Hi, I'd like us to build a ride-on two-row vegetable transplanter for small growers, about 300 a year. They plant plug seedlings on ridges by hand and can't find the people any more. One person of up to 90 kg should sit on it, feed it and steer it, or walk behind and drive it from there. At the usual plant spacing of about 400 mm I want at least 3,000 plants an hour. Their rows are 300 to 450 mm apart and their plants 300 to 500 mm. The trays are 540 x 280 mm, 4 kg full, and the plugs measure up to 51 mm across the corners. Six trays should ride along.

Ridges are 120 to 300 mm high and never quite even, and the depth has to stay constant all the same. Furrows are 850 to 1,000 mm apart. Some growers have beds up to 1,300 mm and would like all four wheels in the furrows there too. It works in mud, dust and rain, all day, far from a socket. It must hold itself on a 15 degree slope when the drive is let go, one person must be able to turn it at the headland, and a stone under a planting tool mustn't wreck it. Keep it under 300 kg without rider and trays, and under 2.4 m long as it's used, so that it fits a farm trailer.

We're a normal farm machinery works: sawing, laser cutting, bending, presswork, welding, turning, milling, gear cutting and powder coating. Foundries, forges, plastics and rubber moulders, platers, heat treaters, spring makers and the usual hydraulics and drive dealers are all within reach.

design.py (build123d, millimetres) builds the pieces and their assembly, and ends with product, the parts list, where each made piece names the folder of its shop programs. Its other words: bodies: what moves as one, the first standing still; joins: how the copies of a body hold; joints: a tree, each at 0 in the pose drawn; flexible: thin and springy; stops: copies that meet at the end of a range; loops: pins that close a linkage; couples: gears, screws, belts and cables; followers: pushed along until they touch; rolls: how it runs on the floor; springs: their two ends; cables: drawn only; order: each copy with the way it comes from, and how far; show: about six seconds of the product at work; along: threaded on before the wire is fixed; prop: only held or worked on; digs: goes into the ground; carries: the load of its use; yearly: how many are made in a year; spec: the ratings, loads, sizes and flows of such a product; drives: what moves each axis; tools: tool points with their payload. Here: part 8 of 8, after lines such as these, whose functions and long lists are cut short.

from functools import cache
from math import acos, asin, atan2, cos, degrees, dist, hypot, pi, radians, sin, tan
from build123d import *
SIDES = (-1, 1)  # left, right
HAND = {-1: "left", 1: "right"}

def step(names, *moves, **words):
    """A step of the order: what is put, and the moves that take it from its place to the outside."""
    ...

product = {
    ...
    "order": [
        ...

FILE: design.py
        {"group": "right press unit", "steps": [
            {"group": "right press arm", "steps": [step("Right press arm-1"), step("Press sleeve-2", (90, 0, 0)), step("Press lug-2", (10, 0, 0)), step("Press bow-2", (0, 0, 120)), step("Left wheel bracket-2", (-74.921, 0, 185.437)), step("Right wheel bracket-2", (48.699, 0, 120.534))]},
            step("@right press arm"),
            step("Press spacer-3", (241.068, 0, 97.398)),
            {"group": "right row left wheel", "steps": [step("Press hub-3"), step("Press tyre-3", (-101.99, 0, -41.207)), step("Bearing 3201 outer-3, Bearing 3201 inner-3", (74.175, 0, 29.969))]},
            step("@right row left wheel", (15, 0, 0), (48.699, 0, -120.534)),
            step("Bolt M12x55-5", (259.611, 0, 104.89)),
            step("Lock nut M12-4", (-46.359, 0, -18.73)),
            step("Lock nut M6-10", (0, 3, 0), (0, 0, -130)),
            step("Scraper-3", (-101.99, 0, -41.207)),
            step("Washer M6-3", (0, -10, 0)),
            step("Bolt M6x16-9", (0, -30, 0)),
            step("Press spacer-4", (0, 0, 190)),
            {"group": "right row right wheel", "steps": [step("Press hub-4"), step("Press tyre-4", (101.99, 0, -41.207)), step("Bearing 3201 outer-4, Bearing 3201 inner-4", (-74.175, 0, 29.969))]},
            step("@right row right wheel", (-14, 0, 0), (0, 510, 0)),
            step("Bolt M12x55-6", (-60.267, 0, 24.349), (0, 0, 170)),
            step("Lock nut M12-5", (46.359, 0, -18.73)),
            step("Lock nut M6-11", (0, 3, 0), (0, 0, -130)),
            step("Scraper-4", (92.718, 0, -37.461)),
            step("Washer M6-4", (0, -20, 0)),
            step("Bolt M6x16-10", (0, -30, 0)),
        ]},
        step("@right press unit", (0, 0, 500)),
        step("Shaft collar-1, Shaft collar-2, Shaft collar-3, Shaft collar-4", (0, 0, 370)),
        {"group": "pivot bar at -135", "steps": [step("Pivot bar-2"), step("Pivot flag-2", (10, 0, 0))]},
        step("@pivot bar at -135", (580, 0, 0)),
        {"group": "main gearbox", "steps": [
            {"group": "left gearbox half", "steps": [
                step("Left gearbox half-1"),
                step("Seal 20x35-1", (100, 0, 0)),
                step("Seal 15x26-1", (100, 0, 0)),
                step("Seal 12x19-1", (-20, 0, 0)),
                step("Rod cover-1", (-20, 0, 0)),
                step("Bearing 6204 outer-1, Bearing 6204 inner-1", (90, 0, 0)),
                step("Bearing 6203 outer-1, Bearing 6203 inner-1", (90, 0, 0)),
                step("Bearing 6202 outer-1, Bearing 6202 inner-1", (90, 0, 0)),
                step("Bearing 6202 outer-2, Bearing 6202 inner-2", (90, 0, 0)),
                step("Idler pin-1", (100, 0, 0)),
            ]},
            step("@left gearbox half"),
            step("Reverse idler-1", (40, 0, 0)),
            step("Circlip 12-1", (30, 0, 0)),
            step("Second shaft washer-1", (80, 0, 0)),
            step("Third shaft washer-1", (80, 0, 0)),
            step("Low gear-1", (0, -18, 0), (80, 0, 0)),
            step("Second shaft-1", (90, 0, 0)),
            step("Reverse gear-1", (160, 0, 0)),
            step("Second shaft spacer-1", (140, 0, 0)),
            step("High gear-1", (90, 0, 0)),
            step("Second pinion-1", (70, 0, 0)),
            step("Second shaft washer-2", (50, 0, 0)),
            step("Sprocket shaft-1", (200, 0, 0)),
            step("Gear spacer-1", (210, 0, 0)),
            step("Final pinion-1", (160, 0, 0)),
            step("Third gear-1", (110, 0, 0)),
            step("Third shaft washer-2", (80, 0, 0)),
            step("Input shaft-1", (290, 0, 0)),

            {"group": "gear shift", "steps": [
                {"group": "sliding gears", "steps": [step("Sliding gear-1"), step("Road gear-1", (20, 0, 0))]},
                step("@sliding gears"),
                {"group": "shift fork", "steps": [step("Shift fork-1"), step("Shift rod-1", (110, 0, 0))]},
                step("@shift fork", (0, 50, 0)),
            ]},
            step("@gear shift", (270, 0, 0)),
            step("Shift spring-1", (160, 0, 0)),
            step("Spring seat-1", (210, 0, 0)),
            step("Half shaft-1", (390, 0, 0)),
            step("Clutch spring-1", (210, 0, 0)),
            {"group": "left side clutch", "steps": [
                step("Clutch sleeve-1"),
                {"group": "left clutch fork", "steps": [step("Clutch fork-1"), step("Clutch rod-1", (-20, 0, 0))]},
                step("@left clutch fork", (0, -40, 0)),
            ]},
            step("@left side clutch", (250, 0, 0)),
            {"group": "final gear", "steps": [step("Final gear-1"), step("Bush 17x19x20-1", (30, 0, 0)), step("Dowel 8x30-1, Dowel 8x30-2, Dowel 8x30-3", (50, 0, 0))]},
            step("@final gear", (21, 0, 0), (0, 0, -180)),
            step("Half shaft-2", (140, 0, 0)),
            {"group": "right side clutch", "steps": [
                step("Clutch sleeve-2"),
                {"group": "right clutch fork", "steps": [step("Clutch fork-2"), step("Clutch rod-2", (20, 0, 0))]},
                step("@right clutch fork", (0, -40, 0)),
            ]},
            step("@right side clutch", (250, 0, 0)),
            step("Clutch spring-2", (230, 0, 0)),
            step("Spring seat-2", (190, 0, 0)),
            {"group": "right gearbox half", "steps": [
                step("Right gearbox half-1"),
                step("Seal 20x35-2", (-100, 0, 0)),
                step("Seal 15x26-2", (-100, 0, 0)),
                step("Seal 17x30-1", (-100, 0, 0)),
                step("Seal 12x19-2, Seal 12x19-3", (20, 0, 0)),
                step("Bearing 6204 outer-2, Bearing 6204 inner-2", (-90, 0, 0)),
                step("Bearing 6203 outer-2, Bearing 6203 inner-2", (-90, 0, 0)),
                step("Bearing 6202 outer-3, Bearing 6202 inner-3", (-90, 0, 0)),
                step("Bearing 6202 outer-4, Bearing 6202 inner-4", (-90, 0, 0)),
            ]},
            step("@right gearbox half", (260, 0, 0)),
            step("Dowel 6x20-1, Dowel 6x20-2", (270, 0, 0)),
            step("Cap screw M6x25-1, Cap screw M6x25-2, Cap screw M6x25-3, Cap screw M6x25-4, Cap screw M6x25-5, Cap screw M6x25-6, Cap screw M6x25-7, Cap screw M6x25-8", (270, 0, 0)),
            step("Sealing ring-1", (0, 0, 20)),
            step("Filler plug-1", (0, 0, 30)),
            step("Sealing ring-2", (0, 0, -10)),
            step("Suction fitting-1", (0, 0, -30)),
            step("Brake drum-1", (160, 0, 0)),
            step("Spring pin 5x28-1", (0, 168.021, 25.864)),
            step("Brake plate-1, Brake arm-1", (160, 0, 0)),
            step("Cap screw M6x25-9, Cap screw M6x25-10", (180, 0, 0)),
            step("Cable adjuster-9", (0, 0, 30)),
            {"group": "left axle housing", "steps": [step("Axle flange-1"), step("Axle housing-1", (-80, 0, 0)), step("Flange rib-1, Flange rib-2", (0, 0, 120)), step("Bearing 6904 outer-1, Bearing 6904 inner-1", (60, 0, 0))]},
            step("@left axle housing", (-300, 0, 0)),
            step("Washer M10-1, Washer M10-2, Washer M10-3, Washer M10-4", (-170, 0, 0)),
            step("Bolt M10x25-1, Bolt M10x25-2, Bolt M10x25-3, Bolt M10x25-4", (-320, 0, 0)),
            step("Drive sleeve-1", (-50, 0, 0)),
            step("Spring pin 6x28-1", (0, 30.568, 217.866)),
            step("Input pulley-1", (-290, 0, 0)),
            step("Spring pin 5x28-2", (0, -257.033, -39.168)),
            step("Planter sprocket-1", (280, 0, 0)),
            step("Spring pin 2.5x30-1", (0, 56.943, 127.896)),
        ]},
        step("@main gearbox", (0, 0, 88), (6, 0, 0), (0, 161, 0), (0, 0, 200)),
        {"group": "right axle housing", "steps": [step("Axle flange-2"), step("Axle housing-2", (80, 0, 0)), step("Flange rib-3, Flange rib-4", (0, 0, 120)), step("Bearing 6904 outer-2, Bearing 6904 inner-2", (-60, 0, 0))]},
        step("@right axle housing", (320, 0, 0)),
        step("Washer M10-5, Washer M10-6, Washer M10-7, Washer M10-8", (310, 0, 0)),
        step("Bolt M10x25-5, Bolt M10x25-6, Bolt M10x25-7, Bolt M10x25-8", (330, 0, 0)),
        step("Drive sleeve-2", (200, 0, 0)),
        step("Spring pin 6x28-2", (0, 6.947, 49.515), (180, 0, 0)),
        {"group": "spacing gearbox", "steps": [
            {"group": "left spacing box half", "steps": [step("Left spacing box half-1"), step("Bearing 6204 hex outer-1, Bearing 6204 hex inner-1", (90, 0, 0)), step("Bearing 6203 outer-3, Bearing 6203 inner-3", (90, 0, 0))]},
            step("@left spacing box half"),
            step("Wide spacing gear-1", (80, 0, 0)),
            step("Close spacing gear-1", (70, 0, 0)),
            {"group": "spacing shift", "steps": [
                step("Spacing cluster-1"),
                {"group": "spacing fork", "steps": [step("Spacing fork-1"), step("Spacing rod-1", (-20, 0, 0))]},
                step("@spacing fork", (0, -51.572, 30.665)),
            ]},
            step("@spacing shift", (110, 0, 0)),
            step("Middle spacing gear-1", (60, 0, 0)),
            step("Crank mitre gear-1", (20, 0, 0)),
            step("Mitre spacer-1", (10, 0, 0)),
            step("Spacing shaft-1", (160, 0, 0)),
            {"group": "right spacing box half", "steps": [
                step("Right spacing box half-1"),
                step("Bearing 6204 hex outer-2, Bearing 6204 hex inner-2", (-90, 0, 0)),
                step("Seal 17x30-2", (-100, 0, 0)),
                step("Bush 15x21x24-1", (0, 0, 30)),
                step("Bearing 6203 outer-4, Bearing 6203 inner-4", (-90, 0, 0)),
                step("Upright shaft-1", (0, 0, 110)),
                step("Upright spacer-1", (0, 0, -98), (-60, 0, 0)),
                step("Upright mitre gear-1", (0, 0, -26), (-80, 0, 0)),
                step("Spring pin 4x24-1", (-68.937, -12.155, 0)),
            ]},
            step("@right spacing box half", (210, 0, 0)),
            step("Crank shaft-1", (510, 0, 0)),
            step("Dowel 6x20-3, Dowel 6x20-4", (320, 0, 0)),
            step("Cap screw M6x25-11, Cap screw M6x25-12, Cap screw M6x25-13, Cap screw M6x25-14, Cap screw M6x25-15, Cap screw M6x25-16", (320, 0, 0)),
            step("Ball knob-1", (-220, 0, 0)),
            step("Ball plunger-1, Plunger ball-1", (0, 0, 220)),
            {"group": "left crank housing", "steps": [step("Crank flange-1"), step("Crank housing-1", (-80, 0, 0))]},
            step("@left crank housing", (-220, 0, 0)),
            step("Bolt M8x20-1, Bolt M8x20-2, Bolt M8x20-3, Bolt M8x20-4", (-230, 0, 0)),
            step("Bearing 6204 hex outer-3, Bearing 6204 hex inner-3", (-40, 0, 0)),
            {"group": "right crank housing", "steps": [step("Crank flange-2"), step("Crank housing-2", (80, 0, 0))]},
            step("@right crank housing", (220, 0, 0)),
            step("Bolt M8x20-5, Bolt M8x20-6, Bolt M8x20-7, Bolt M8x20-8", (230, 0, 0)),
            step("Bearing 6204 hex outer-4, Bearing 6204 hex inner-4", (40, 0, 0)),
            step("Circlip 17-1", (200, 0, 0)),
            {"group": "clutch sprocket", "steps": [step("Clutch sprocket-1"), step("Bush 17x19x20-2", (30, 0, 0))]},
            step("@clutch sprocket", (200, 0, 0)),
            step("Planting hub-1", (180, 0, 0)),
            step("Spring pin 4x24-2", (0, 82.219, -36.606)),
            {"group": "planting sleeve", "steps": [step("Planting sleeve-1"), step("Ratchet pin-1, Ratchet pin-2, Ratchet pin-3", (-20, 0, 0))]},
            step("@planting sleeve", (180, 0, 0)),
            step("Planting spring-1", (130, 0, 0)),
            step("Spring cap-1", (110, 0, 0)),
            step("Bolt M8x16-1", (120, 0, 0)),
            {"group": "stop disc", "steps": [step("Stop disc hub-1"), step("Stop disc-1", (0, 0, -10))]},
            step("@stop disc", (0, 0, 160)),
            step("Spring pin 4x24-6", (275.746, 48.62, 0)),
        ]},
        step("@spacing gearbox", (0, 0, 280)),
        step("Lift cylinder-1, Lift rod-1", (0, 0, 360)),
        step("Cylinder pin-1", (86, 0, 0), (0, 0, 350)),
        {"group": "beam guide", "steps": [step("Beam hub-1"), step("Guide bar-1", (0, 10, 0))]},
        step("@beam guide", (0, -61, 0), (0, 0, 360)),
        {"group": "loop frame", "steps": [
            step("Loop front tube-1"),
            step("Middle carrier-1", (0, 0, 10)),
            step("Loop beam-1", (960, 0, 0)),
            step("Loop post-1", (0, 0, -10)),
            step("Loop foot-1", (0, 0, -10)),
            step("Loop tie-1, Loop tie-2", (0, 0, 40)),
            step("Swing bracket-1", (-240, 0, 0)),
            step("Left rail carrier-1", (0, 0, 20)),
            step("Beam sleeve-1", (0, 0, -340)),
            step("Loop post-2", (0, 0, -310)),
            step("Loop foot-2", (0, 0, -20)),
            step("Loop tie-3, Loop tie-4", (0, 0, 40)),
            step("Swing bracket-2", (240, 0, 0)),
            step("Right rail carrier-1", (0, 0, 20)),
            step("Beam sleeve-2", (0, 0, -340)),
            step("Chain guard-1", (0, -440, 0)),
            step("Planting bracket-1", (420, 0, 0)),
            step("Short cable lug-1", (0, 0, -170)),
            step("Outer flap rail-1", (0, 0, 20)),
            step("Inner flap rail-1", (0, 0, 30)),
            step("Guard post-1", (0, 0, 80)),
            step("Guard post-2", (0, 0, 80)),
            step("Short cable lug-2", (0, 250, 0)),
            step("Bush 15x21x24-4", (0, 0, 110)),
        ]},
        step("@loop frame", (0, 0, 106), (0, 213, 0), (0, 0, 270)),
        step("Bolt M8x60-5", (0, 0, 147), (0, 216, 0), (0, 0, 340)),
        step("Bolt M8x60-6", (0, 0, 70), (400, 0, 0)),
        step("Sprocket stub-1, Sprocket stub-2", (0, 0, 170)),
        {"group": "left cup sprocket", "steps": [step("Sprocket hub-1"), step("Cup sprocket-1", (0, 0, 30)), step("Loop drive sprocket-1", (0, 0, -20)), step("Bush 20x26x20-1", (0, 0, -30)), step("Bush 20x26x20-2", (0, 0, 30))]},
        step("@left cup sprocket", (0, 0, 160)),
        {"group": "right cup sprocket", "steps": [step("Sprocket hub-2"), step("Cup sprocket-2", (0, 0, 30)), step("Bush 20x26x20-3", (0, 0, -30)), step("Bush 20x26x20-4", (0, 0, 30))]},
        step("@right cup sprocket", (0, 0, 160)),
        step("Cup chain-1", in_place="wound"),
        step("Lock nut M8-17", (0, 0, 75), (0, 187, 0), (0, 0, 440)),
        step("Lock nut M8-19", (0, 0, 75), (0, 187, 0), (0, 0, 440)),
        step("Lock nut M8-20", (0, 0, 5), (153, 0, 0), (0, 0, 510)),
        step("Rail plug-1", (0, -15, 0), (0, 0, 600)),
        step("Rail plug-2", (0, -15, 0), (0, 0, 600)),
        step("Cable adjuster-3", (0, 15, 0), (0, 0, -230)),
        step("Cable adjuster-4", (0, 15, 0), (0, 0, 490)),
        step("Cable adjuster-5", (0, 15, 0), (0, 0, 490)),
        step("Cable adjuster-6", (-440, 0, 0)),
        step("Cable adjuster-7, Cable adjuster-8", (440, 0, 0)),
        step("Bolt M8x80-1", (0, 0, -280)),
        step("Lock nut M8-1", (0, 0, 540)),
        step("Bolt M8x80-2", (0, 0, -280)),
        step("Lock nut M8-2", (0, 0, 15), (-440, 0, 0)),
        step("Bolt M8x80-3", (0, 0, -280)),
        step("Lock nut M8-3", (0, 0, 540)),
        step("Bolt M8x80-4", (0, 0, -280)),
        step("Lock nut M8-4", (0, 0, 540)),
        step("Lock nut M8-5", (0, 0, 15), (-440, 0, 0)),
        step("Bolt M8x80-6", (0, 0, -280)),
        step("Lock nut M8-6", (0, 0, 15), (-440, 0, 0)),
        step("Lock nut M8-7", (0, 0, 15), (440, 0, 0)),
        step("Bolt M8x80-8", (0, 0, -280)),
        step("Lock nut M8-8", (0, 0, 15), (440, 0, 0)),
        step("Planter chain-1", in_place="wound"),
        {"group": "planting crank", "steps": [step("Planting crank-1"), step("Stop post-1", (0, 0, 10)), step("Stop arm-1", (0, 0, 10)), step("Cam roller-3", (0, 0, 20)), step("Roller spacer-3", (0, 0, -60)), step("Lock nut M6-7", (0, 0, -60))]},
        step("@planting crank", (0, 3, 0), (560, 0, 0)),
        step("Spring pin 6x12-1", (0, 0, 15), (0, -610, 0)),
        step("Shoulder screw 10x6.2-3", (0, 0, -15), (410, 0, 0)),
        step("Cable adjuster-13", (0, 15, 0), (360, 0, 0)),
        {"group": "left pivot", "steps": [
            step("Pivot sleeve-1"),
            step("Bush 50x55x25-2", (-30, 0, 0)),
            step("Pivot end plate-1", (-10, 0, 0)),
            step("Outer track tube-1", (-10, 0, 0)),
            step("Clamp pad-1", (0, 0, -20)),
            step("Lift arm-2, Lift arm-1", (90, 0, 0)),
            step("Bush 50x55x25-1", (30, 0, 0)),
        ]},
        step("@left pivot", (-460, 0, 0)),
        step("Bolt M8x12-4", (0, 520, 0)),
        {"group": "right pivot", "steps": [
            step("Pivot sleeve-2"),
            step("Bush 50x55x25-4", (30, 0, 0)),
            step("Pivot end plate-2", (10, 0, 0)),
            step("Outer track tube-2", (10, 0, 0)),
            step("Clamp pad-2", (0, 0, -20)),
            step("Lift arm-4, Lift arm-3", (-90, 0, 0)),
            step("Bush 50x55x25-3", (-30, 0, 0)),
        ]},
        step("@right pivot", (460, 0, 0)),
        step("Bolt M8x12-5", (0, 520, 0)),
        step("Circlip 20-1", (-3, 0, 0), (0, 0, 480)),
        {"group": "tie", "steps": [step("Beam eye-1"), step("Tie rod-1", (0, 9.725, 2.329)), step("Tie eye-1", (30, 0, 0))]},
        step("@tie", (0, 0, 490)),
        step("Tilt cylinder-1, Tilt rod-1", (0, 0, 490)),
        step("Lift beam-1", (760, 0, 0)),
        step("Spring pin 6x45-1", (0, 0, 490)),
        step("Spring pin 6x45-2", (0, 0, 490)),
        step("Circlip 30-1", (-390, 0, 0)),
        step("Arm pin-1", (-430, 0, 0)),
        step("Circlip 20-2", (3, 0, 0), (0, 0, 390)),
        step("Circlip 30-2", (390, 0, 0)),
        step("Arm pin-2", (430, 0, 0)),
        step("Circlip 20-3", (-3, 0, 0), (0, 0, 390)),
        step("Valve-1, Valve spool-1, Valve spool-2", (0, 0, 510)),
        step("Cap screw M6x65-1", (0, 0, 520)),
        step("Lock nut M6-1", (0, 0, -290)),
        step("Cap screw M6x65-2", (0, 0, 520)),
        step("Lock nut M6-2", (0, 0, -290)),
        step("Crank ring-1", (-290, 0, 0)),
        step("Crank arm-1", (-290, 0, 0)),
        step("Jaw cam-1", (-280, 0, 0)),
        step("Bolt M6x16-2", (-280, 0, 0)),
        {"group": "left planter", "steps": [
            {"group": "left upper link", "steps": [
                step("Upper link-1"),
                step("Bearing 6201 outer-1, Bearing 6201 inner-1", (-20, 0, 0)),
                step("Cable stop-2", (20, 0, 0)),
                step("Bearing 3200 outer-1, Bearing 3200 inner-1", (30, 0, 0)),
                step("Bearing 3200 outer-2, Bearing 3200 inner-2", (30, 0, 0)),
                {"group": "left cam lever", "steps": [step("Cam lever-1"), step("Cam roller-1", (20, 0, 0)), step("Roller spacer-1", (-20, 0, 0)), step("Lock nut M6-5", (-10, 0, 0))]},
                step("@left cam lever", (30, 0, 0)),
                step("Shoulder screw 10x6.2-1", (40, 0, 0)),
            ]},
            step("@left upper link"),
            step("Shim 10x16-1", (-10, 0, 0)),
            step("Junction plate-1", (-10, 0, 0)),
            step("Shim 10x16-2", (50, 0, 0)),
            step("Bolt M10x25-13", (50, 0, 0)),
            step("Shim 10x16-5", (40, 0, 0)),
            {"group": "left lower link", "steps": [step("Lower link-1"), step("Bearing 3200 outer-3, Bearing 3200 inner-3", (20, 0, 0)), step("Bearing 3200 outer-4, Bearing 3200 inner-4", (20, 0, 0))]},
            step("@left lower link", (40, 0, 0)),
            step("Shim 10x16-6", (50, 0, 0)),
            step("Bolt M10x25-15", (50, 0, 0)),
            step("Shim 10x16-3, Shim 10x16-7", (-20, 0, 0)),
            {"group": "left carrier", "steps": [step("Carrier plate-1"), step("Row bar-1", (-200, 0, 0))]},
            step("@left carrier", (-200, 0, 0)),
            step("Shim 10x16-4, Shim 10x16-8", (200, 0, 0)),
            step("Bolt M10x25-14, Bolt M10x25-16", (200, 0, 0)),
            {"group": "left spring pin", "steps": [step("Bolt M8x35-1"), step("Lock nut M8-11", (30, 0, 0))]},
            step("@left spring pin", (-60, 0, 0)),
            {"group": "left hopper", "steps": [
                {"group": "left holder", "steps": [step("Holder top-1"), step("Holder side-1", (-20, 0, 0)), step("Holder cheek-1", (0, 10, 0)), step("Holder cheek-2", (0, -10, 0)), step("Row clamp-1", (0, -10, 0))]},
                step("@left holder"),
                {"group": "left outer jaw", "steps": [step("Jaw yoke-1"), step("Beak half-1", (0, 0, 240))]},
                step("@left outer jaw", (0, 0, -90)),
                step("Shoulder screw 6x3.6-1", (0, 20, 0)),
                step("Shoulder screw 6x3.6-2", (0, -50, 0)),
                {"group": "left outer jaw spring pin", "steps": [step("Cap screw M4x20-1"), step("Nut M4-1", (0, 20, 0))]},
                step("@left outer jaw spring pin", (0, -50, 0)),
                {"group": "left inner jaw", "steps": [step("Jaw yoke-2"), step("Beak half-2", (0, 0, 240))]},
                step("@left inner jaw", (80, 0, 0)),
                step("Shoulder screw 6x3.6-3", (0, 20, 0)),
                step("Shoulder screw 6x3.6-4", (0, -50, 0)),
                {"group": "left inner jaw spring pin", "steps": [step("Cap screw M4x20-2"), step("Nut M4-2", (0, 20, 0))]},
                step("@left inner jaw spring pin", (0, -50, 0)),
                step("Jaw spring-1", (0, 0, -150)),
                step("Cable adjuster-10", (-20, 0, 0)),
                step("Funnel-1", (0, 0, 120)),
            ]},
            step("@left hopper", (90, 0, 0)),
            step("Spring pin 5x28-3, Spring pin 5x28-4", (0, -40, 0)),
            step("Bolt M6x16-3", (0, -20, 0)),
        ]},
        step("@left planter", (-460, 0, 0)),
        step("Shim 10x16-17", (-240, 0, 0)),
        step("Shim 10x16-19", (-240, 0, 0)),
        {"group": "left front swing arm", "steps": [step("Swing arm-1"), step("Bearing 3200 outer-9, Bearing 3200 inner-9", (-20, 0, 0)), step("Bearing 3200 outer-10, Bearing 3200 inner-10", (-20, 0, 0))]},
        step("@left front swing arm", (-240, 0, 0)),
        step("Shim 10x16-18", (-240, 0, 0)),
        step("Bolt M10x25-21", (-250, 0, 0)),
        step("Shim 10x16-20", (-240, 0, 0)),
        step("Bolt M10x25-22", (-250, 0, 0)),
        step("Shim 10x16-21", (-240, 0, 0)),
        step("Shim 10x16-23", (-240, 0, 0)),
        {"group": "left rear swing arm", "steps": [step("Swing arm-2"), step("Bearing 3200 outer-11, Bearing 3200 inner-11", (-20, 0, 0)), step("Bearing 3200 outer-12, Bearing 3200 inner-12", (-20, 0, 0))]},
        step("@left rear swing arm", (-240, 0, 0)),
        step("Shim 10x16-22", (-240, 0, 0)),
        step("Bolt M10x25-23", (-250, 0, 0)),
        step("Shim 10x16-24", (-240, 0, 0)),
        step("Bolt M10x25-24", (-250, 0, 0)),
        {"group": "left chain case", "steps": [
            {"group": "left inner shell", "steps": [step("Case shell-1"), step("Case boss-1, Case boss-2", (30, 0, 0)), step("Case doubler-1", (20, 0, 0)), step("Inner track tube-1", (10, 0, 0)), step("Bearing 6205 outer-1, Bearing 6205 inner-1", (-30, 0, 0)), step("Bearing 6205 outer-2, Bearing 6205 inner-2", (-30, 0, 0))]},
            step("@left inner shell"),
            {"group": "left pinion", "steps": [step("Case pinion-1"), step("Track shaft-1", (-260, 0, 0)), step("Spring pin 4x24-4", (0, 49.515, -6.947))]},
            step("@left pinion", (-230, 0, 0)),
            step("Wheel shaft-1", (-140, 0, 0)),
            step("Wheel sprocket-1", (-50, 0, 0)),
            step("Key 8x7x50-1", (0, -94.55, -32.561)),
            {"group": "left outer shell", "steps": [
                step("Case shell-2"),
                step("Case boss-3, Case boss-4", (-30, 0, 0)),
                step("Weld stud M6x10-1", (20, 0, 0)),
                step("Bearing 6205 outer-3, Bearing 6205 inner-3", (30, 0, 0)),
                step("Bearing 6205 outer-4, Bearing 6205 inner-4", (30, 0, 0)),
                step("Chain tensioner-1", (20, 0, 0)),
                step("Lock nut M6-3", (30, 0, 0)),
            ]},
            step("@left outer shell", (-40, 0, 0)),
            step("Case chain-1", in_place="wound"),
            step("Shoulder screw 6x3.8-1, Shoulder screw 6x3.8-2, Shoulder screw 6x3.8-3, Shoulder screw 6x3.8-4, Shoulder screw 6x3.8-5, Shoulder screw 6x3.8-6, Shoulder screw 6x3.8-7, Shoulder screw 6x3.8-8, Shoulder screw 6x3.8-9, Shoulder screw 6x3.8-10, Shoulder screw 6x3.8-11, Shoulder screw 6x3.8-12", (-50, 0, 0)),
            step("Lock nut M5-1, Lock nut M5-2, Lock nut M5-3, Lock nut M5-4, Lock nut M5-5, Lock nut M5-6, Lock nut M5-7, Lock nut M5-8, Lock nut M5-9, Lock nut M5-10, Lock nut M5-11, Lock nut M5-12", (230, 0, 0)),
            step("Case plug-1", (-10, 0, 0)),
            step("Washer M10-9", (-10, 0, 0)),
            step("Bolt M10x16-1", (-30, 0, 0)),
            {"group": "left drive wheel", "steps": [step("Wheel rim-1"), step("Spoke-1", (0, 11.348, 3.903), (30, 0, 0)), step("Spoke-2", (0, -2.294, -11.779), (30, 0, 0)), step("Spoke-3", (0, -9.054, 7.876), (30, 0, 0)), step("Wheel hub-1", (-70, 0, 0)), step("Drive tyre-1", (-60, 0, 0))]},
            step("@left drive wheel", (200, 0, 0)),
            step("Bolt M8x60-1", (0, 20.513, -59.567), (170, 0, 0)),
            step("Lock nut M8-9", (0, -5.529, 16.076), (170, 0, 0)),
        ]},
        step("@left chain case", (-320, 0, 0)),
        step("Large washer M8-1", (0, 0, 430)),
        step("Bolt M8x12-6", (0, 0, 440)),
        step("Bolt M10x25-9", (0, 0, -450)),
        step("Bolt M10x25-10", (0, 0, -450)),
        {"group": "left front leg", "steps": [
            {"group": "left front bar", "steps": [step("Front track bar-1"), step("Leg socket-1", (0, 0, 60)), step("Nut plate-1", (120, 0, 0))]},
            step("@left front bar"),
            {"group": "left front stub", "steps": [step("Front leg-1"), step("Stub arm-1", (-10, 0, 0)), step("Stub axle-1", (-30, 0, 0))]},
            step("@left front stub", (0, 0, -270)),
            step("Spring pin 6x45-3, Spring pin 6x45-4", (-130, 0, 0)),
            step("Bolt M8x16-2", (-100, 0, 0)),
            step("Front rim-1, Front tyre-1", (-90, 0, 0)),
            step("Circlip 20-4", (-10, 0, 0)),
        ]},
        step("@left front leg", (-480, 0, 0)),
        step("Large washer M8-2", (0, 0, 520)),
        step("Bolt M8x20-9", (0, 0, 540)),
        {"group": "sensor", "steps": [step("Sensor sleeve-1"), step("Skid-1", (180, 0, 0)), step("Skid bar-1", (400, 0, 0)), step("Sensor finger-1", (-90, 0, 0)), step("Sensor stop-1", (50, 0, 0))]},
        step("@sensor", (0, 0, -350)),
        {"group": "pivot bar at 170", "steps": [step("Pivot bar-1"), step("Pivot flag-1", (10, 0, 0))]},
        step("@pivot bar at 170", (740, 0, 0)),
        {"group": "right chain case", "steps": [
            {"group": "right inner shell", "steps": [
                step("Case shell-3"),
                step("Case boss-5, Case boss-6", (-30, 0, 0)),
                step("Weld stud M6x10-2", (20, 0, 0)),
                step("Case doubler-2", (-20, 0, 0)),
                step("Inner track tube-2", (-10, 0, 0)),
                step("Bearing 6205 outer-5, Bearing 6205 inner-5", (30, 0, 0)),
                step("Bearing 6205 outer-6, Bearing 6205 inner-6", (30, 0, 0)),
                step("Chain tensioner-2", (20, 0, 0)),
                step("Lock nut M6-4", (30, 0, 0)),
            ]},
            step("@right inner shell"),
            {"group": "right pinion", "steps": [step("Case pinion-2"), step("Track shaft-2", (260, 0, 0)), step("Spring pin 4x24-5", (0, -49.515, 6.947))]},
            step("@right pinion", (240, 0, 0)),
            step("Wheel shaft-2", (140, 0, 0)),
            step("Wheel sprocket-2", (50, 0, 0)),
            step("Key 8x7x50-2", (0, 501.117, 172.573)),
            {"group": "right outer shell", "steps": [step("Case shell-4"), step("Case boss-7, Case boss-8", (30, 0, 0)), step("Bearing 6205 outer-7, Bearing 6205 inner-7", (-30, 0, 0)), step("Bearing 6205 outer-8, Bearing 6205 inner-8", (-30, 0, 0))]},
            step("@right outer shell", (40, 0, 0)),
            step("Case chain-2", in_place="wound"),
            step("Shoulder screw 6x3.8-13, Shoulder screw 6x3.8-14, Shoulder screw 6x3.8-15, Shoulder screw 6x3.8-16, Shoulder screw 6x3.8-17, Shoulder screw 6x3.8-18, Shoulder screw 6x3.8-19, Shoulder screw 6x3.8-20, Shoulder screw 6x3.8-21, Shoulder screw 6x3.8-22, Shoulder screw 6x3.8-23, Shoulder screw 6x3.8-24", (50, 0, 0)),
            step("Lock nut M5-13, Lock nut M5-14, Lock nut M5-15, Lock nut M5-16, Lock nut M5-17, Lock nut M5-18, Lock nut M5-19, Lock nut M5-20, Lock nut M5-21, Lock nut M5-22, Lock nut M5-23, Lock nut M5-24", (-230, 0, 0)),
            step("Case plug-2", (10, 0, 0)),
            step("Washer M10-10", (10, 0, 0)),
            step("Bolt M10x16-2", (30, 0, 0)),
            {"group": "right drive wheel", "steps": [step("Wheel rim-2"), step("Spoke-4", (0, -11.348, -3.903), (30, 0, 0)), step("Spoke-5", (0, 9.054, -7.876), (30, 0, 0)), step("Spoke-6", (0, 2.294, 11.779), (30, 0, 0)), step("Wheel hub-2", (70, 0, 0)), step("Drive tyre-2", (60, 0, 0))]},
            step("@right drive wheel", (-200, 0, 0)),
            step("Bolt M8x60-2", (0, 20.513, -59.567), (-170, 0, 0)),
            step("Lock nut M8-10", (0, -5.529, 16.076), (-170, 0, 0)),
        ]},
        step("@right chain case", (320, 0, 0)),
        step("Large washer M8-3", (0, 0, 430)),
        step("Bolt M8x12-7", (0, 0, 440)),
        step("Bolt M10x25-11", (0, 0, -450)),
        step("Bolt M10x25-12", (0, 0, -450)),
        {"group": "right front leg", "steps": [
            {"group": "right front bar", "steps": [step("Front track bar-2"), step("Leg socket-2", (0, 0, 60)), step("Nut plate-2", (-120, 0, 0))]},
            step("@right front bar"),
            {"group": "right front stub", "steps": [step("Front leg-2"), step("Stub arm-2", (10, 0, 0)), step("Stub axle-2", (30, 0, 0))]},
            step("@right front stub", (0, 0, -270)),
            step("Spring pin 6x45-5, Spring pin 6x45-6", (130, 0, 0)),
            step("Bolt M8x16-3", (100, 0, 0)),
            step("Front rim-2, Front tyre-2", (90, 0, 0)),
            step("Circlip 20-5", (10, 0, 0)),
        ]},
        step("@right front leg", (480, 0, 0)),
        step("Large washer M8-4", (0, 0, 520)),
        step("Bolt M8x20-10", (0, 0, 540)),
        {"group": "engine", "steps": [step("Engine-1, Engine covers-1, Engine shaft-1"), step("Engine pulley-1", (-70, 0, 0)), step("Pump coupling-1", (-30, 0, 0)), step("Set screw M6x8-1", (0, -120, 0))]},
        step("@engine", (770, 0, 0)),
        step("Bolt M8x16-4, Bolt M8x16-5, Bolt M8x16-6, Bolt M8x16-7", (0, 0, -420)),
        {"group": "idler bracket", "steps": [step("Idler bracket-1"), step("Twin cable lug-1", (0, 0, 10)), step("Spring lug-1", (30, 0, 0))]},
        step("@idler bracket", (-5, 0, 0), (0, 0, 540)),
        step("Bolt M8x16-8, Bolt M8x16-9", (-420, 0, 0)),
        step("Cable adjuster-1, Cable adjuster-2", (0, 0, 190)),
        step("V-belt-1", in_place="wound"),
        step("Pump-1, Pump shaft-1", (-390, 0, 0)),
        step("Cap screw M6x25-17, Cap screw M6x25-18", (-400, 0, 0)),
        {"group": "belt idler", "steps": [step("Idler arm-1"), step("Belt idler centre-1, Belt idler-1", (10, 0, 0)), step("Bolt M10x40-1", (50, 0, 0))]},
        step("@belt idler", (0, 0, 30), (0, 420, 0)),
        step("Shoulder screw 10x8.2-1", (25, 0, 0), (0, 0, 320)),
        step("Idler spring-1", (-430, 0, 0)),
        step("Cap screw M6x25-19", (26, 0, 0), (0, -830, 0)),
        step("Sensor spring-1", (0, 0, -350)),
        {"group": "depth rocker", "steps": [step("Depth rocker-1"), step("Cable stop-1", (-20, 0, 0))]},
        step("@depth rocker", (0, 0, -380)),
        step("Shoulder screw 10x8.2-2", (27, 0, 0), (0, 770, 0)),
        step("Ridge switch-1, Switch plunger-1", (0, 60, 0), (0, 0, -320)),
        step("Pan screw M3x16-1", (20, 0, 0), (0, -840, 0)),
        step("Pan screw M3x16-2", (20, 0, 0), (0, -870, 0)),
        step("Bolt M6x16-1", (0, 285.006, -493.631)),
        step("Crank spacer-1", (0, 1150, 0)),
        step("Shoulder screw 12x30-1", (-290, 0, 0)),
        step("Crank ring-2", (15, 0, 0), (0, 0, -520)),
        step("Crank arm-2", (14, 0, 0), (0, -590, 0)),
        step("Bolt M6x16-4", (0, 1100, 0)),
        step("Jaw cam-2", (0, -590, 0)),
        step("Bolt M6x16-5", (22, 0, 0), (0, -570, 0)),
        step("Crank spacer-2", (270, 0, 0)),
        {"group": "right planter", "steps": [
            {"group": "right upper link", "steps": [
                step("Upper link-2"),
                step("Bearing 6201 outer-2, Bearing 6201 inner-2", (20, 0, 0)),
                step("Cable stop-3", (-20, 0, 0)),
                step("Bearing 3200 outer-5, Bearing 3200 inner-5", (-30, 0, 0)),
                step("Bearing 3200 outer-6, Bearing 3200 inner-6", (-30, 0, 0)),
                {"group": "right cam lever", "steps": [step("Cam lever-2"), step("Cam roller-2", (-20, 0, 0)), step("Roller spacer-2", (20, 0, 0)), step("Lock nut M6-6", (10, 0, 0))]},
                step("@right cam lever", (-30, 0, 0)),
                step("Shoulder screw 10x6.2-2", (-40, 0, 0)),
            ]},
            step("@right upper link"),
            step("Shim 10x16-9", (10, 0, 0)),
            step("Junction plate-2", (10, 0, 0)),
            step("Shim 10x16-10", (-50, 0, 0)),
            step("Bolt M10x25-17", (-50, 0, 0)),
            step("Shim 10x16-13", (-40, 0, 0)),
            {"group": "right lower link", "steps": [step("Lower link-2"), step("Bearing 3200 outer-7, Bearing 3200 inner-7", (-20, 0, 0)), step("Bearing 3200 outer-8, Bearing 3200 inner-8", (-20, 0, 0))]},
            step("@right lower link", (-40, 0, 0)),
            step("Shim 10x16-14", (-50, 0, 0)),
            step("Bolt M10x25-19", (-50, 0, 0)),
            step("Shim 10x16-11, Shim 10x16-15", (20, 0, 0)),
            {"group": "right carrier", "steps": [step("Carrier plate-2"), step("Row bar-2", (200, 0, 0))]},
            step("@right carrier", (200, 0, 0)),
            step("Shim 10x16-12, Shim 10x16-16", (-200, 0, 0)),
            step("Bolt M10x25-18, Bolt M10x25-20", (-200, 0, 0)),
            {"group": "right spring pin", "steps": [step("Bolt M8x35-2"), step("Lock nut M8-12", (-30, 0, 0))]},
            step("@right spring pin", (60, 0, 0)),
            {"group": "right hopper", "steps": [
                {"group": "right holder", "steps": [step("Holder top-2"), step("Holder side-2", (20, 0, 0)), step("Holder cheek-3", (0, -10, 0)), step("Holder cheek-4", (0, 10, 0)), step("Row clamp-2", (0, -10, 0))]},
                step("@right holder"),
                {"group": "right outer jaw", "steps": [step("Jaw yoke-3"), step("Beak half-3", (0, 0, 240))]},
                step("@right outer jaw", (0, 0, -90)),
                step("Shoulder screw 6x3.6-5", (0, -50, 0)),
                step("Shoulder screw 6x3.6-6", (0, 20, 0)),
                {"group": "right outer jaw spring pin", "steps": [step("Cap screw M4x20-3"), step("Nut M4-3", (0, 20, 0))]},
                step("@right outer jaw spring pin", (0, -50, 0)),
                {"group": "right inner jaw", "steps": [step("Jaw yoke-4"), step("Beak half-4", (0, 0, 240))]},
                step("@right inner jaw", (-80, 0, 0)),
                step("Shoulder screw 6x3.6-7", (0, -50, 0)),
                step("Shoulder screw 6x3.6-8", (0, 20, 0)),
                {"group": "right inner jaw spring pin", "steps": [step("Cap screw M4x20-4"), step("Nut M4-4", (0, 20, 0))]},
                step("@right inner jaw spring pin", (0, -50, 0)),
                step("Jaw spring-2", (0, 0, -150)),
                step("Cable adjuster-11", (20, 0, 0)),
                step("Funnel-2", (0, 0, 120)),
            ]},
            step("@right hopper", (-90, 0, 0)),
            step("Spring pin 5x28-5, Spring pin 5x28-6", (0, -40, 0)),
            step("Bolt M6x16-6", (0, -20, 0)),
        ]},
        step("@right planter", (0, -30, 0), (0, 0, -550)),
        step("Shoulder screw 12x30-2", (290, 0, 0)),
        step("Tube plug-1", (-20, 0, 0)),
        step("Bolt M8x60-3", (0, 0, 215), (0, 1030, 0)),
        step("Lock nut M8-13", (0, 0, -19), (-410, 0, 0)),
        step("Bolt M8x60-4", (0, 0, 220), (0, -650, 0)),
        step("Lock nut M8-14", (0, 0, -19), (0, -650, 0)),
        step("Washer M12-1", (0, 0, -740)),
        step("Bolt M12x55-1", (0, 0, -790)),
        step("Release slide-1", (0, 0, 8), (0, 1250, 0)),
        step("Washer M5-1", (0, 0, -3), (640, 0, 0)),
        step("Cap screw M5x12-1", (0, 0, -15), (640, 0, 0)),
        step("Tube plug-2", (20, 0, 0)),
        step("Lock nut M8-15", (0, 0, -19), (0, -650, 0)),
        step("Lock nut M8-16", (0, 0, -19), (410, 0, 0)),
        step("Washer M12-2", (0, 0, -740)),
        step("Bolt M12x55-2", (0, 0, -790)),
        step("Release slide-2", (420, 0, 0)),
        step("Washer M5-2", (0, 0, -3), (320, 0, 0)),
        step("Cap screw M5x12-2", (0, 0, -15), (320, 0, 0)),
        step("Cable adjuster-12", (-2.286, 14.436, -3.374), (300, 0, 0)),
        step("Upright pinion-1", (0, 0, 170)),
        step("Spring pin 4x24-7", (551.492, 97.243, 0)),
        step("Circlip 20-6, Circlip 20-7", (0, 0, 80)),
        step("Loop drive chain-1", in_place="wound"),
        {"group": "cup 1", "steps": [step("Blue cup base-1"), step("Flap-1", (0, 0, -20)), step("Spring pin 3x20-1", (0, -70, 0)), step("Cup-1", (0, 0, 20))]},
        step("@cup 1", (0, 0, 15), (0, -14, 0), (0, 0, 160)),
        step("Push-on clip-1", (0, 0, 9), (0, 10, 0), (0, 0, 70)),
        {"group": "cup 3", "steps": [step("Blue cup base-2"), step("Flap-3", (0, 0, -20)), step("Spring pin 3x20-3", (0, -70, 0)), step("Cup-3", (0, 0, 20))]},
        step("@cup 3", (0, 0, 15), (0, -14, 0), (0, 0, 160)),
        step("Push-on clip-3", (0, 0, 9), (0, 10, 0), (0, 0, 70)),
        {"group": "cup 5", "steps": [step("Blue cup base-3"), step("Flap-5", (0, 0, -20)), step("Spring pin 3x20-5", (0, -70, 0)), step("Cup-5", (0, 0, 20))]},
        step("@cup 5", (0, 0, 15), (0, -14, 0), (0, 0, 160)),
        step("Push-on clip-5", (0, 0, 9), (0, 10, 0), (0, 0, 70)),
        {"group": "cup 7", "steps": [step("Blue cup base-4"), step("Flap-7", (0, 0, -20)), step("Spring pin 3x20-7", (0, -70, 0)), step("Cup-7", (0, 0, 20))]},
        step("@cup 7", (0, 0, 15), (0, -14, 0), (0, 0, 160)),
        step("Push-on clip-7", (0, 0, 9), (0, 10, 0), (0, 0, 70)),
        {"group": "cup 9", "steps": [step("Blue cup base-5"), step("Flap-9", (0, 0, -20)), step("Spring pin 3x20-9", (69.131, -10.993, 0)), step("Cup-9", (0, 0, 20))]},
        step("@cup 9", (0, 0, 15), (13.8, -2.2, 0), (0, 0, 160)),
        step("Push-on clip-9", (0, 0, 9), (-9.9, 1.6, 0), (0, 0, 70)),
        {"group": "cup 11", "steps": [step("Blue cup base-6"), step("Flap-11", (0, 0, -20)), step("Spring pin 3x20-11", (10.993, 69.131, 0)), step("Cup-11", (0, 0, 20))]},
        step("@cup 11", (0, 0, 15), (2.2, 13.8, 0), (0, 0, 160)),
        step("Push-on clip-11", (0, 0, 9), (-1.6, -9.9, 0), (0, 0, 70)),
        {"group": "cup 13", "steps": [step("Blue cup base-7"), step("Flap-13", (0, 0, -20)), step("Spring pin 3x20-13", (0, 70, 0)), step("Cup-13", (0, 0, 20))]},
        step("@cup 13", (0, 0, 15), (0, 14, 0), (0, 0, 160)),
        step("Push-on clip-13", (0, 0, 9), (0, -10, 0), (0, 0, 70)),
        {"group": "cup 15", "steps": [step("Blue cup base-8"), step("Flap-15", (0, 0, -20)), step("Spring pin 3x20-15", (0, 70, 0)), step("Cup-15", (0, 0, 20))]},
        step("@cup 15", (0, 0, 15), (0, 14, 0), (0, 0, 160)),
        step("Push-on clip-15", (0, 0, 9), (0, -10, 0), (0, 0, 70)),
        {"group": "cup 17", "steps": [step("Blue cup base-9"), step("Flap-17", (0, 0, -20)), step("Spring pin 3x20-17", (0, 70, 0)), step("Cup-17", (0, 0, 20))]},
        step("@cup 17", (0, 0, 15), (0, 14, 0), (0, 0, 160)),
        step("Push-on clip-17", (0, 0, 9), (0, -10, 0), (0, 0, 70)),
        {"group": "cup 19", "steps": [step("Blue cup base-10"), step("Flap-19", (0, 0, -20)), step("Spring pin 3x20-19", (0, 70, 0)), step("Cup-19", (0, 0, 20))]},
        step("@cup 19", (0, 0, 15), (0, 14, 0), (0, 0, 160)),
        step("Push-on clip-19", (0, 0, 9), (0, -10, 0), (0, 0, 70)),
        {"group": "cup 21", "steps": [step("Blue cup base-11"), step("Flap-21", (0, 0, -20)), step("Spring pin 3x20-21", (-41.11, 56.657, 0)), step("Cup-21", (0, 0, 20))]},
        step("@cup 21", (0, 0, 15), (-8.2, 11.3, 0), (0, 0, 160)),
        step("Push-on clip-21", (0, 0, 9), (5.9, -8.1, 0), (0, 0, 70)),
        {"group": "cup 23", "steps": [step("Blue cup base-12"), step("Flap-23", (0, 0, -20)), step("Spring pin 3x20-23", (-56.657, -41.11, 0)), step("Cup-23", (0, 0, 20))]},
        step("@cup 23", (0, 0, 15), (-11.3, -8.2, 0), (0, 0, 160)),
        step("Push-on clip-23", (0, 0, 9), (8.1, 5.9, 0), (0, 0, 70)),
        {"group": "cup 25", "steps": [step("Blue cup base-13"), step("Flap-25", (0, 0, -20)), step("Spring pin 3x20-25", (0, -70, 0)), step("Cup-25", (0, 0, 20))]},
        step("@cup 25", (0, 0, 15), (0, -14, 0), (0, 0, 160)),
        step("Push-on clip-25", (0, 0, 9), (0, 10, 0), (0, 0, 70)),
        {"group": "cup 2", "steps": [step("Cup base-1"), step("Flap-2", (0, 0, -20)), step("Spring pin 3x20-2", (0, -70, 0)), step("Cup-2", (0, 0, 20))]},
        step("@cup 2", (0, 0, 170)),
        step("Push-on clip-2", (0, 0, 9), (0, 10, 0), (0, 0, 70)),
        {"group": "cup 4", "steps": [step("Cup base-2"), step("Flap-4", (0, 0, -20)), step("Spring pin 3x20-4", (0, -70, 0)), step("Cup-4", (0, 0, 20))]},
        step("@cup 4", (0, 0, 170)),
        step("Push-on clip-4", (0, 0, 9), (0, 10, 0), (0, 0, 70)),
        {"group": "cup 6", "steps": [step("Cup base-3"), step("Flap-6", (0, 0, -20)), step("Spring pin 3x20-6", (0, -70, 0)), step("Cup-6", (0, 0, 20))]},
        step("@cup 6", (0, 0, 170)),
        step("Push-on clip-6", (0, 0, 9), (0, 10, 0), (0, 0, 70)),
        {"group": "cup 8", "steps": [step("Cup base-4"), step("Flap-8", (0, 0, -20)), step("Spring pin 3x20-8", (41.11, -56.657, 0)), step("Cup-8", (0, 0, 20))]},
        step("@cup 8", (0, 0, 170)),
        step("Push-on clip-8", (0, 0, 9), (-5.9, 8.1, 0), (0, 0, 70)),
        {"group": "cup 10", "steps": [step("Cup base-5"), step("Flap-10", (0, 0, -20)), step("Spring pin 3x20-10", (56.657, 41.11, 0)), step("Cup-10", (0, 0, 20))]},
        step("@cup 10", (0, 0, 170)),
        step("Push-on clip-10", (0, 0, 9), (-8.1, -5.9, 0), (0, 0, 70)),
        {"group": "cup 12", "steps": [step("Cup base-6"), step("Flap-12", (0, 0, -20)), step("Spring pin 3x20-12", (0, 70, 0)), step("Cup-12", (0, 0, 20))]},
        step("@cup 12", (0, 0, 170)),
        step("Push-on clip-12", (0, 0, 9), (0, -10, 0), (0, 0, 70)),
        {"group": "cup 14", "steps": [step("Cup base-7"), step("Flap-14", (0, 0, -20)), step("Spring pin 3x20-14", (0, 70, 0)), step("Cup-14", (0, 0, 20))]},
        step("@cup 14", (0, 0, 170)),
        step("Push-on clip-14", (0, 0, 9), (0, -10, 0), (0, 0, 70)),
        {"group": "cup 16", "steps": [step("Cup base-8"), step("Flap-16", (0, 0, -20)), step("Spring pin 3x20-16", (0, 70, 0)), step("Cup-16", (0, 0, 20))]},
        step("@cup 16", (0, 0, 170)),
        step("Push-on clip-16", (0, 0, 9), (0, -10, 0), (0, 0, 70)),
        {"group": "cup 18", "steps": [step("Cup base-9"), step("Flap-18", (0, 0, -20)), step("Spring pin 3x20-18", (0, 70, 0)), step("Cup-18", (0, 0, 20))]},
        step("@cup 18", (0, 0, 170)),
        step("Push-on clip-18", (0, 0, 9), (0, -10, 0), (0, 0, 70)),
        {"group": "cup 20", "steps": [step("Cup base-10"), step("Flap-20", (0, 0, -20)), step("Spring pin 3x20-20", (0, 70, 0)), step("Cup-20", (0, 0, 20))]},
        step("@cup 20", (0, 0, 170)),
        step("Push-on clip-20", (0, 0, 9), (0, -10, 0), (0, 0, 70)),
        {"group": "cup 22", "steps": [step("Cup base-11"), step("Flap-22", (0, 0, -20)), step("Spring pin 3x20-22", (-69.131, 10.993, 0)), step("Cup-22", (0, 0, 20))]},
        step("@cup 22", (0, 0, 170)),
        step("Push-on clip-22", (0, 0, 9), (9.9, -1.6, 0), (0, 0, 70)),
        {"group": "cup 24", "steps": [step("Cup base-12"), step("Flap-24", (0, 0, -20)), step("Spring pin 3x20-24", (-10.993, -69.131, 0)), step("Cup-24", (0, 0, 20))]},
        step("@cup 24", (0, 0, 170)),
        step("Push-on clip-24", (0, 0, 9), (1.6, 9.9, 0), (0, 0, 70)),
        {"group": "cup 26", "steps": [step("Cup base-13"), step("Flap-26", (0, 0, -20)), step("Spring pin 3x20-26", (0, -70, 0)), step("Cup-26", (0, 0, 20))]},
        step("@cup 26", (0, 0, 170)),
        step("Push-on clip-26", (0, 0, 9), (0, 10, 0), (0, 0, 70)),
        {"group": "table bar", "steps": [step("Table bar-1"), step("Table sleeve-1, Table sleeve-2", (0, 0, 110))]},
        step("@table bar", (0, 0, 20)),
        {"group": "rear left guard", "steps": [step("Left guard-1"), step("Guard lug-1", (0, -10, 0))]},
        step("@rear left guard", (0, 0, 220)),
        step("Pan screw M5x10-1, Pan screw M5x10-2", (0, -330, 0)),
        {"group": "rear right guard", "steps": [step("Right guard-1"), step("Guard lug-2", (0, -10, 0))]},
        step("@rear right guard", (0, 0, 220)),
        step("Pan screw M5x10-3, Pan screw M5x10-4", (0, -330, 0)),
        {"group": "front left guard", "steps": [step("Left guard-2"), step("Guard lug-3", (0, 10, 0))]},
        step("@front left guard", (0, 0, 220)),
        step("Pan screw M5x10-5, Pan screw M5x10-6", (0, 950, 0)),
        {"group": "front right guard", "steps": [step("Right guard-2"), step("Guard lug-4", (0, 10, 0))]},
        step("@front right guard", (0, 0, 220)),
        step("Pan screw M5x10-7, Pan screw M5x10-8", (0, 950, 0)),
        step("Table-1", (0, 0, 90)),
        {"group": "tray rail", "steps": [step("Tray foot-1"), step("Tray rail-1", (0, 0, 10)), step("Tray foot-2", (0, 0, -10)), step("Tray bearer-1, Tray bearer-2", (0, 0, 3), (700, 0, 0))]},
        step("@tray rail", (0, 0, 50)),
        step("Bolt M10x40-2", (0, 0, 120)),
        step("Bolt M10x40-3", (0, 0, 120)),
        step("Seedling tray-1", (0, 0, 40)),
        {"group": "spine", "steps": [
            step("Spine-1"),
            step("Handle lug-1", (-10, 0, 0)),
            step("Handle spacer-1", (50, 0, 0)),
            step("Lever shaft-1", (130, 0, 0)),
            step("Tilt lever stud-1", (-80, 0, 0)),
            step("Spine saddle-1, Spine saddle-2", (0, 0, 400)),
            step("Rod guide-1", (0, 0, 50)),
            step("Console seat-1", (0, -19.284, 22.981)),
            step("Clutch sector-1", (-140, 0, 0)),
            step("Handle lug-2", (210, 0, 0)),
            step("Gear sector-1", (140, 0, 0)),
            step("Spine cable lug-1", (0, 690, 0)),
            step("Spine cable lug-2", (0, 151.122, -211.571)),
            step("Short cable lug-3", (0, 0, 40)),
        ]},
        step("@spine", (0, -420, 0), (0, 0, 10), (0, -420, 0)),
        step("Spine plug-1", (0, 13, 0), (0, 0, -390)),

        step("Cable adjuster-15", (0, 15, 0), (0, 0, 270)),
        step("Cable adjuster-16", (0, 13.244, -7.042), (-530, 0, 0)),
        step("Cable adjuster-14", (0, 14.815, 2.347), (-480, 0, 0)),
        step("Bolt M8x60-7", (0, 0, -64), (0, -680, 0)),
        step("Bolt M8x60-8", (0, 0, -450)),
        step("Lock nut M8-18", (0, 0, 610)),
        step("Bolt M8x60-10", (0, 0, -64), (0, -840, 0)),
        step("Bolt M8x60-9", (0, 0, -64), (0, -680, 0)),
        {"group": "handlebar", "steps": [step("Handlebar-1"), step("Bar quadrant-1, Bar quadrant-2", (0, -13.406, -109.18))]},
        step("@handlebar", (0, 0, 390)),
        step("Washer M12-3", (-540, 0, 0)),
        step("Washer M12-4", (540, 0, 0)),
        step("Bolt M12x90-1", (630, 0, 0)),
        step("Lock nut M12-1", (-540, 0, 0)),
        step("Friction washer-1", (480, 0, 0)),
        {"group": "gear lever", "steps": [step("Gear lever-1"), step("Ball plunger-2, Plunger ball-2", (20, 0, 0))]},
        step("@gear lever", (5, 0, 0), (0, 0, 340)),
        {"group": "console", "steps": [step("Console-1"), step("Stop switch-1", (0, -32.139, 38.302)), step("Panel nut-1", (0, 77.135, -91.925)), step("Buzzer-1", (0, -44.995, 53.623)), step("Panel nut-2", (0, 77.135, -91.925))]},
        step("@console", (0, 0, 360)),
        step("Pan screw M5x10-9", (0, -231.404, 275.776)),
        step("Clutch lever-1", (0, 0, 15), (0, -436.633, 108.865)),
        step("Orange grip-1", (0, -291.089, 72.577)),
        step("Spring pin 6x12-2", (-490, 0, 0)),
        step("Wave washer M10-1", (-480, 0, 0)),
        step("Shoulder screw 10x6.7-1", (-490, 0, 0)),
        step("Pan screw M5x10-10", (0, -231.404, 275.776)),
        step("Green grip-1", (0, -21.951, 208.85)),
        step("Spring pin 6x12-3", (490, 0, 0)),
        step("Lever spring-1", (470, 0, 0)),
        step("Shoulder screw 10x12-1", (490, 0, 0)),
        step("Tilt lever-1", (0, 0, 480)),
        step("Grey grip-1", (0, -6.282, 179.89)),
        step("Wave washer M10-2", (-530, 0, 0)),
        step("Shoulder screw 10x6.7-2", (-540, 0, 0)),
        step("Throttle-1, Throttle lever-1", (41.815, -214.051, 28.872)),
        step("Lever bracket-1, Hand lever-1", (-32.311, -165.403, 22.31)),
        step("Handle grip-1", (-26.609, -136.214, 18.373)),
        step("Lever bracket-2, Hand lever-2", (34.212, -175.133, 23.623)),
        step("Handle grip-2", (26.609, -136.214, 18.373)),
        {"group": "depth lever", "steps": [step("Depth lever-1"), step("Depth lever hub-1", (0, 0, 20)), step("Rod knob-1", (30, 0, 0))]},
        step("@depth lever", (210, 0, 0)),
        step("Spring pin 5x28-7", (0, 0, 300)),
        step("Spring pin 5x28-8", (0, 0, -11), (190, 0, 0)),
        step("Depth lever spring-1", (0, 0, -750)),
        step("Shoulder screw 8x12-1", (0, 0, -770)),
        step("Left balance spring-1", (0, -17, 0), (-230, 0, 0)),
        {"group": "left press rod", "steps": [step("Left press rod-1"), step("Ballast-1", (32.233, 191.444, 765.774)), step("Rod collar-1", (24.073, 142.977, 571.907)), step("Set screw M6x8-2", (-49.956, 0, 2.103))]},
        step("@left press rod", (-44, 0, 0), (-48.961, -290.8, -1163.202)),
        step("Cap screw M6x25-20", (-429.62, 0, 18.083)),
        step("Rod collar-2", (17.544, 104.203, 416.814)),
        step("Set screw M6x8-3", (-449.602, 0, 18.925)),
        step("Spring pin 3x20-27, Spring pin 3x20-28", (0, -440, 0)),
        step("Rod knob-2", (1.632, 9.693, 38.773)),
        step("Shim 10x16-25", (240, 0, 0)),
        step("Shim 10x16-27", (240, 0, 0)),
        {"group": "right front swing arm", "steps": [step("Swing arm-3"), step("Bearing 3200 outer-13, Bearing 3200 inner-13", (20, 0, 0)), step("Bearing 3200 outer-14, Bearing 3200 inner-14", (20, 0, 0))]},
        step("@right front swing arm", (3, 0, 0), (0, 0, -720)),
        step("Shim 10x16-26", (240, 0, 0)),
        step("Bolt M10x25-25", (250, 0, 0)),
        step("Shim 10x16-28", (240, 0, 0)),
        step("Bolt M10x25-26", (250, 0, 0)),
        step("Shim 10x16-29", (240, 0, 0)),
        step("Shim 10x16-31", (3, 0, 0), (0, 0, -550)),
        {"group": "right rear swing arm", "steps": [step("Swing arm-4"), step("Bearing 3200 outer-15, Bearing 3200 inner-15", (20, 0, 0)), step("Bearing 3200 outer-16, Bearing 3200 inner-16", (20, 0, 0))]},
        step("@right rear swing arm", (3, 0, 0), (0, 0, -720)),
        step("Shim 10x16-30", (240, 0, 0)),
        step("Bolt M10x25-27", (250, 0, 0)),
        step("Shim 10x16-32", (30, 0, 0), (0, 0, -550)),
        step("Bolt M10x25-28", (30, 0, 0), (0, 0, -550)),
        step("Right balance spring-1", (0, -17, 0), (0, 0, -760)),
        {"group": "right press rod", "steps": [step("Right press rod-1"), step("Ballast-2", (-32.233, 191.444, 765.774)), step("Rod collar-3", (-24.073, 142.977, 571.907)), step("Set screw M6x8-4", (49.956, 0, 2.103))]},
        step("@right press rod", (44, 0, 0), (48.961, -290.8, -1163.202)),
        step("Cap screw M6x25-21", (429.62, 0, 18.083)),
        step("Rod collar-4", (-19.177, 113.897, 455.587)),
        step("Set screw M6x8-5", (449.602, 0, 18.925)),
        step("Spring pin 3x20-29, Spring pin 3x20-30", (0, -440, 0)),
        step("Rod knob-3", (-2.856, 16.963, 67.853)),
        step("Bolt M6x10-1", (26, 0, 0), (0, 1150, 0)),
        step("Set screw M6x8-6, Set screw M6x8-7, Set screw M6x8-8, Set screw M6x8-9", (0, 0, -290)),
        step("Rack post-1, Rack post-2", (0, 0, 840)),
        {"group": "belt guard", "steps": [step("Belt guard-1"), step("Heel guard-1", (0, 0, -230))]},
        step("@belt guard", (0, 0, 760)),
        step("Washer M6-5", (-3, 0, 0), (0, 0, 720)),
        step("Bolt M6x10-2", (-15, 0, 0), (0, 0, 720)),
        step("Washer M6-6", (-3, 0, 0), (0, 340, 0)),
        step("Bolt M6x10-3", (-15, 0, 0), (0, 340, 0)),
        {"group": "step", "steps": [step("Step-1"), step("Toe board-1", (0, -10, 0)), step("Grommet-1, Grommet-2", (0, 0, 70))]},
        step("@step", (0, 0, 610)),
        {"group": "seat", "steps": [
            {"group": "seat hoop", "steps": [
                step("Hoop foot-1"),
                step("Seat hoop-1", (0, 0, 10)),
                step("Hoop foot-2", (0, 0, -20)),
                step("Seat plate-1", (0, 0, 10)),
                step("Left lever panel-1", (-20, 0, 0)),
                step("Cable ledge-1", (0, 0, 100)),
                step("Spine cable lug-3", (-30, 0, 0)),
                step("Right lever panel-1", (20, 0, 0)),
                step("Cable ledge-2", (0, 0, 100)),
            ]},
            step("@seat hoop"),
            step("Stop switch-2", (-70, 0, 0)),
            step("Panel nut-3", (30, 0, 0), (0, 0, 100)),
            step("Cable adjuster-17, Cable adjuster-18, Cable adjuster-19, Cable adjuster-20, Cable adjuster-21, Cable adjuster-22, Cable adjuster-23, Cable adjuster-24, Cable adjuster-25, Cable adjuster-26, Cable adjuster-27", (0, 0, -15), (0, 430, 0)),
            step("Cable adjuster-28", (0, 24.194, -97.029)),
            step("Seat clutch lever-1", (-40, 0, 0)),
            step("Orange grip-2", (0, 0, 60)),
            step("Spring pin 6x12-4", (-50, 0, 0)),
            step("Shoulder screw 10x6.2-4", (-50, 0, 0)),
            step("Shoulder screw 8x12-2", (-40, 0, 0)),
            step("Seat lever-1", (-40, 0, 0)),
            step("Grey grip-2", (0, 0, 50)),
            step("Spring pin 6x12-5", (-50, 0, 0)),
            step("Shoulder screw 10x6.2-5", (-50, 0, 0)),
            step("Seat lever-2", (-40, 0, 0)),
            step("Grey grip-3", (0, 0, 60)),
            step("Spring pin 6x12-6", (-50, 0, 0)),
            step("Shoulder screw 10x6.2-6", (-50, 0, 0)),
            step("Seat lever-3", (-40, 0, 0)),
            step("Grey grip-4", (0, 0, 60)),
            step("Spring pin 6x12-7", (-50, 0, 0)),
            step("Shoulder screw 10x6.2-7", (-50, 0, 0)),
            step("Seat lever-4", (30, 0, 0)),
            step("Grey grip-5", (0, 0, 60)),
            step("Spring pin 6x12-8", (30, 0, 0)),
            step("Shoulder screw 10x6.2-8", (40, 0, 0)),
            step("Friction washer-2", (30, 0, 0)),
            step("Lift lever-1", (30, 0, 0)),
            step("Ball plunger-3, Plunger ball-3", (30, 0, 0)),
            step("Grey grip-6", (0, 0, 60)),
            step("Spring pin 6x12-9", (30, 0, 0)),
            step("Lever spring-2", (20, 0, 0)),
            step("Shoulder screw 10x12-2", (40, 0, 0)),
            step("Friction washer-3", (30, 0, 0)),
            step("Seat lever-5", (30, 0, 0)),
            step("Green grip-2", (0, 0, 60)),
            step("Spring pin 6x12-10", (30, 0, 0)),
            step("Lever spring-3", (20, 0, 0)),
            step("Shoulder screw 10x12-3", (40, 0, 0)),
            step("Seat depth lever-1", (30, 0, 0)),
            step("Grey grip-7", (0, 0, 60)),
            step("Spring pin 6x12-11", (30, 0, 0)),
            step("Shoulder screw 10x6.2-9", (40, 0, 0)),
            step("Seat-1", (0, 0, 180)),
            step("Bolt M8x16-10, Bolt M8x16-11, Bolt M8x16-12, Bolt M8x16-13", (0, 0, -270)),
        ]},
        step("@seat", (0, 0, 590)),
        step("Bolt M8x45-1", (0, 0, 630)),
        step("Lock nut M8-21", (0, 0, -590)),
        step("Bolt M8x45-2", (0, 0, 630)),
        step("Lock nut M8-22", (0, 0, -19), (0, 580, 0)),
        step("Bolt M8x45-3", (0, 0, 630)),
        step("Lock nut M8-23", (0, 0, -590)),
        step("Bolt M8x45-4", (0, 0, 630)),
        step("Lock nut M8-24", (0, 0, -590)),
        step("Bolt M8x45-5", (0, 0, 630)),
        step("Lock nut M8-25", (0, 0, -590)),
        step("Bolt M8x45-6", (0, 0, 630)),
        step("Lock nut M8-26", (0, 0, -19), (540, 0, 0)),
        step("Bolt M8x45-7", (0, 0, 630)),
        step("Lock nut M8-27", (0, 0, -590)),
        step("Bolt M8x45-8", (0, 0, 630)),
        step("Lock nut M8-28", (0, 0, -590)),
        {"group": "hood bracket", "steps": [step("Hood bracket-1"), step("Heat shield-1", (0, 0, -410))]},
        step("@hood bracket", (0, 200, 0)),
        step("Bolt M8x45-9", (0, 60, 0)),
        step("Lock nut M8-29", (0, -15, 0), (0, 0, -390)),
        step("Bolt M8x45-10", (0, 60, 0)),
        step("Lock nut M8-30", (0, -15, 0), (0, 0, -390)),
        step("Hood-1", (0, 0, 130), (0, 330, 0)),
        step("Washer M5-3", (0, 0, 450)),
        step("Pan screw M5x10-11", (0, 0, 460)),
        step("Washer M5-4", (0, 0, 450)),
        step("Pan screw M5x10-12", (0, 0, 460)),
        step("Bolt M8x12-8", (-11, 0, 0), (0, 0, 780)),
        {"group": "left rack", "steps": [
            {"group": "left rack frame", "steps": [
                step("Rack upright-1"),
                step("Rack rail-1", (-10, 0, 0)),
                step("Rack upright-2", (0, 0, 410)),
                step("Rack socket-1", (0, 0, -230)),
                step("Rack rail-2", (0, 0, 200)),
                step("Rack rail-3", (0, 0, 100)),
                step("Shelf arm-1, Shelf arm-2, Shelf arm-3, Shelf arm-4, Shelf arm-5, Shelf arm-6", (0, 330, 0)),
            ]},
            step("@left rack frame"),
            step("Shelf-1", (460, 0, 0)),
            step("Tapping screw 4.8x13-1", (0, 0, 40), (200, 0, 0)),
            step("Tapping screw 4.8x13-2", (0, 0, 40), (490, 0, 0)),
            step("Tapping screw 4.8x13-3", (0, 0, 40), (200, 0, 0)),
            step("Tapping screw 4.8x13-4", (0, 0, 40), (490, 0, 0)),
            step("Shelf-2", (610, 0, 0)),
            step("Tapping screw 4.8x13-5", (0, 0, 40), (200, 0, 0)),
            step("Tapping screw 4.8x13-6", (0, 0, 40), (490, 0, 0)),
            step("Tapping screw 4.8x13-7", (0, 0, 40), (200, 0, 0)),
            step("Tapping screw 4.8x13-8", (0, 0, 40), (490, 0, 0)),
            step("Seedling tray-2", (0, 0, 25), (580, 0, 0)),
            step("Shelf-3", (0, 0, 30)),
            step("Tapping screw 4.8x13-9, Tapping screw 4.8x13-10, Tapping screw 4.8x13-11, Tapping screw 4.8x13-12", (0, 0, 50)),
            step("Seedling tray-3", (0, 0, 30)),
        ]},
        step("@left rack", (0, 0, 410)),
        step("Bolt M8x12-9", (0, -11, 0), (0, 0, 300)),
        step("Bolt M8x12-10", (11, 0, 0), (0, 0, -440)),
        {"group": "right rack", "steps": [
            {"group": "right rack frame", "steps": [
                step("Rack upright-3"),
                step("Rack rail-4", (0, -10, 0)),
                step("Rack upright-4", (0, 0, 410)),
                step("Rack socket-2", (0, 0, -230)),
                step("Rack rail-5", (0, 0, 200)),
                step("Rack rail-6", (0, 0, 100)),
                step("Shelf arm-7, Shelf arm-8, Shelf arm-9, Shelf arm-10, Shelf arm-11, Shelf arm-12", (-330, 0, 0)),
            ]},
            step("@right rack frame"),
            step("Shelf-4", (-310, 0, 0)),
            step("Tapping screw 4.8x13-13", (0, 0, 40), (110, 0, 0)),
            step("Tapping screw 4.8x13-14", (0, 0, 40), (110, 0, 0)),
            step("Tapping screw 4.8x13-15", (0, 0, 40), (370, 0, 0)),
            step("Tapping screw 4.8x13-16", (0, 0, 40), (370, 0, 0)),
            step("Shelf-5", (-330, 0, 0)),
            step("Tapping screw 4.8x13-17", (0, 0, 40), (110, 0, 0)),
            step("Tapping screw 4.8x13-18", (0, 0, 40), (110, 0, 0)),
            step("Tapping screw 4.8x13-19", (0, 0, 40), (370, 0, 0)),
            step("Tapping screw 4.8x13-20", (0, 0, 40), (370, 0, 0)),
            step("Seedling tray-4", (0, 0, 25), (-310, 0, 0)),
            step("Shelf-6", (0, 0, 30)),
            step("Tapping screw 4.8x13-21, Tapping screw 4.8x13-22, Tapping screw 4.8x13-23, Tapping screw 4.8x13-24", (0, 0, 50)),
            step("Seedling tray-5", (0, 0, 30)),
        ]},
        step("@right rack", (0, 0, 430)),
        step("Bolt M8x12-11", (20, 0, 0)),
    ],
    "show": [
        {"move": {"crank": 720, **{f"{HAND[s]} row {HAND[k]} wheel": -k * 540 for s in SIDES for k in SIDES}}, "seconds": 4, "steady": True},
        {"move": {"lift": -10, "tilt rod": 0, "left press arm": -8, "right press arm": -8, "sensor": -12, "flap": 90}, "seconds": 0.8},
        {"move": {"lift": -10, "tilt rod": 15, "tilt lever": -7}, "seconds": 0.6},
        {"move": {"lift": 0, "tilt rod": 0, "tilt lever": 0, "left press arm": 0, "right press arm": 0, "sensor": 0, "flap": 0}, "seconds": 0.8},
    ],
    "carries": [{"on": ["Seat-1"], "newtons": 900}, *[{"on": [f"Shelf-{n}"], "newtons": 40} for n in range(1, 7)]],
    "digs": [f"Beak half-{n}" for n in range(1, 5)],
    "spec": {"grams": 240000, "size": [None, 2050, None]},
}
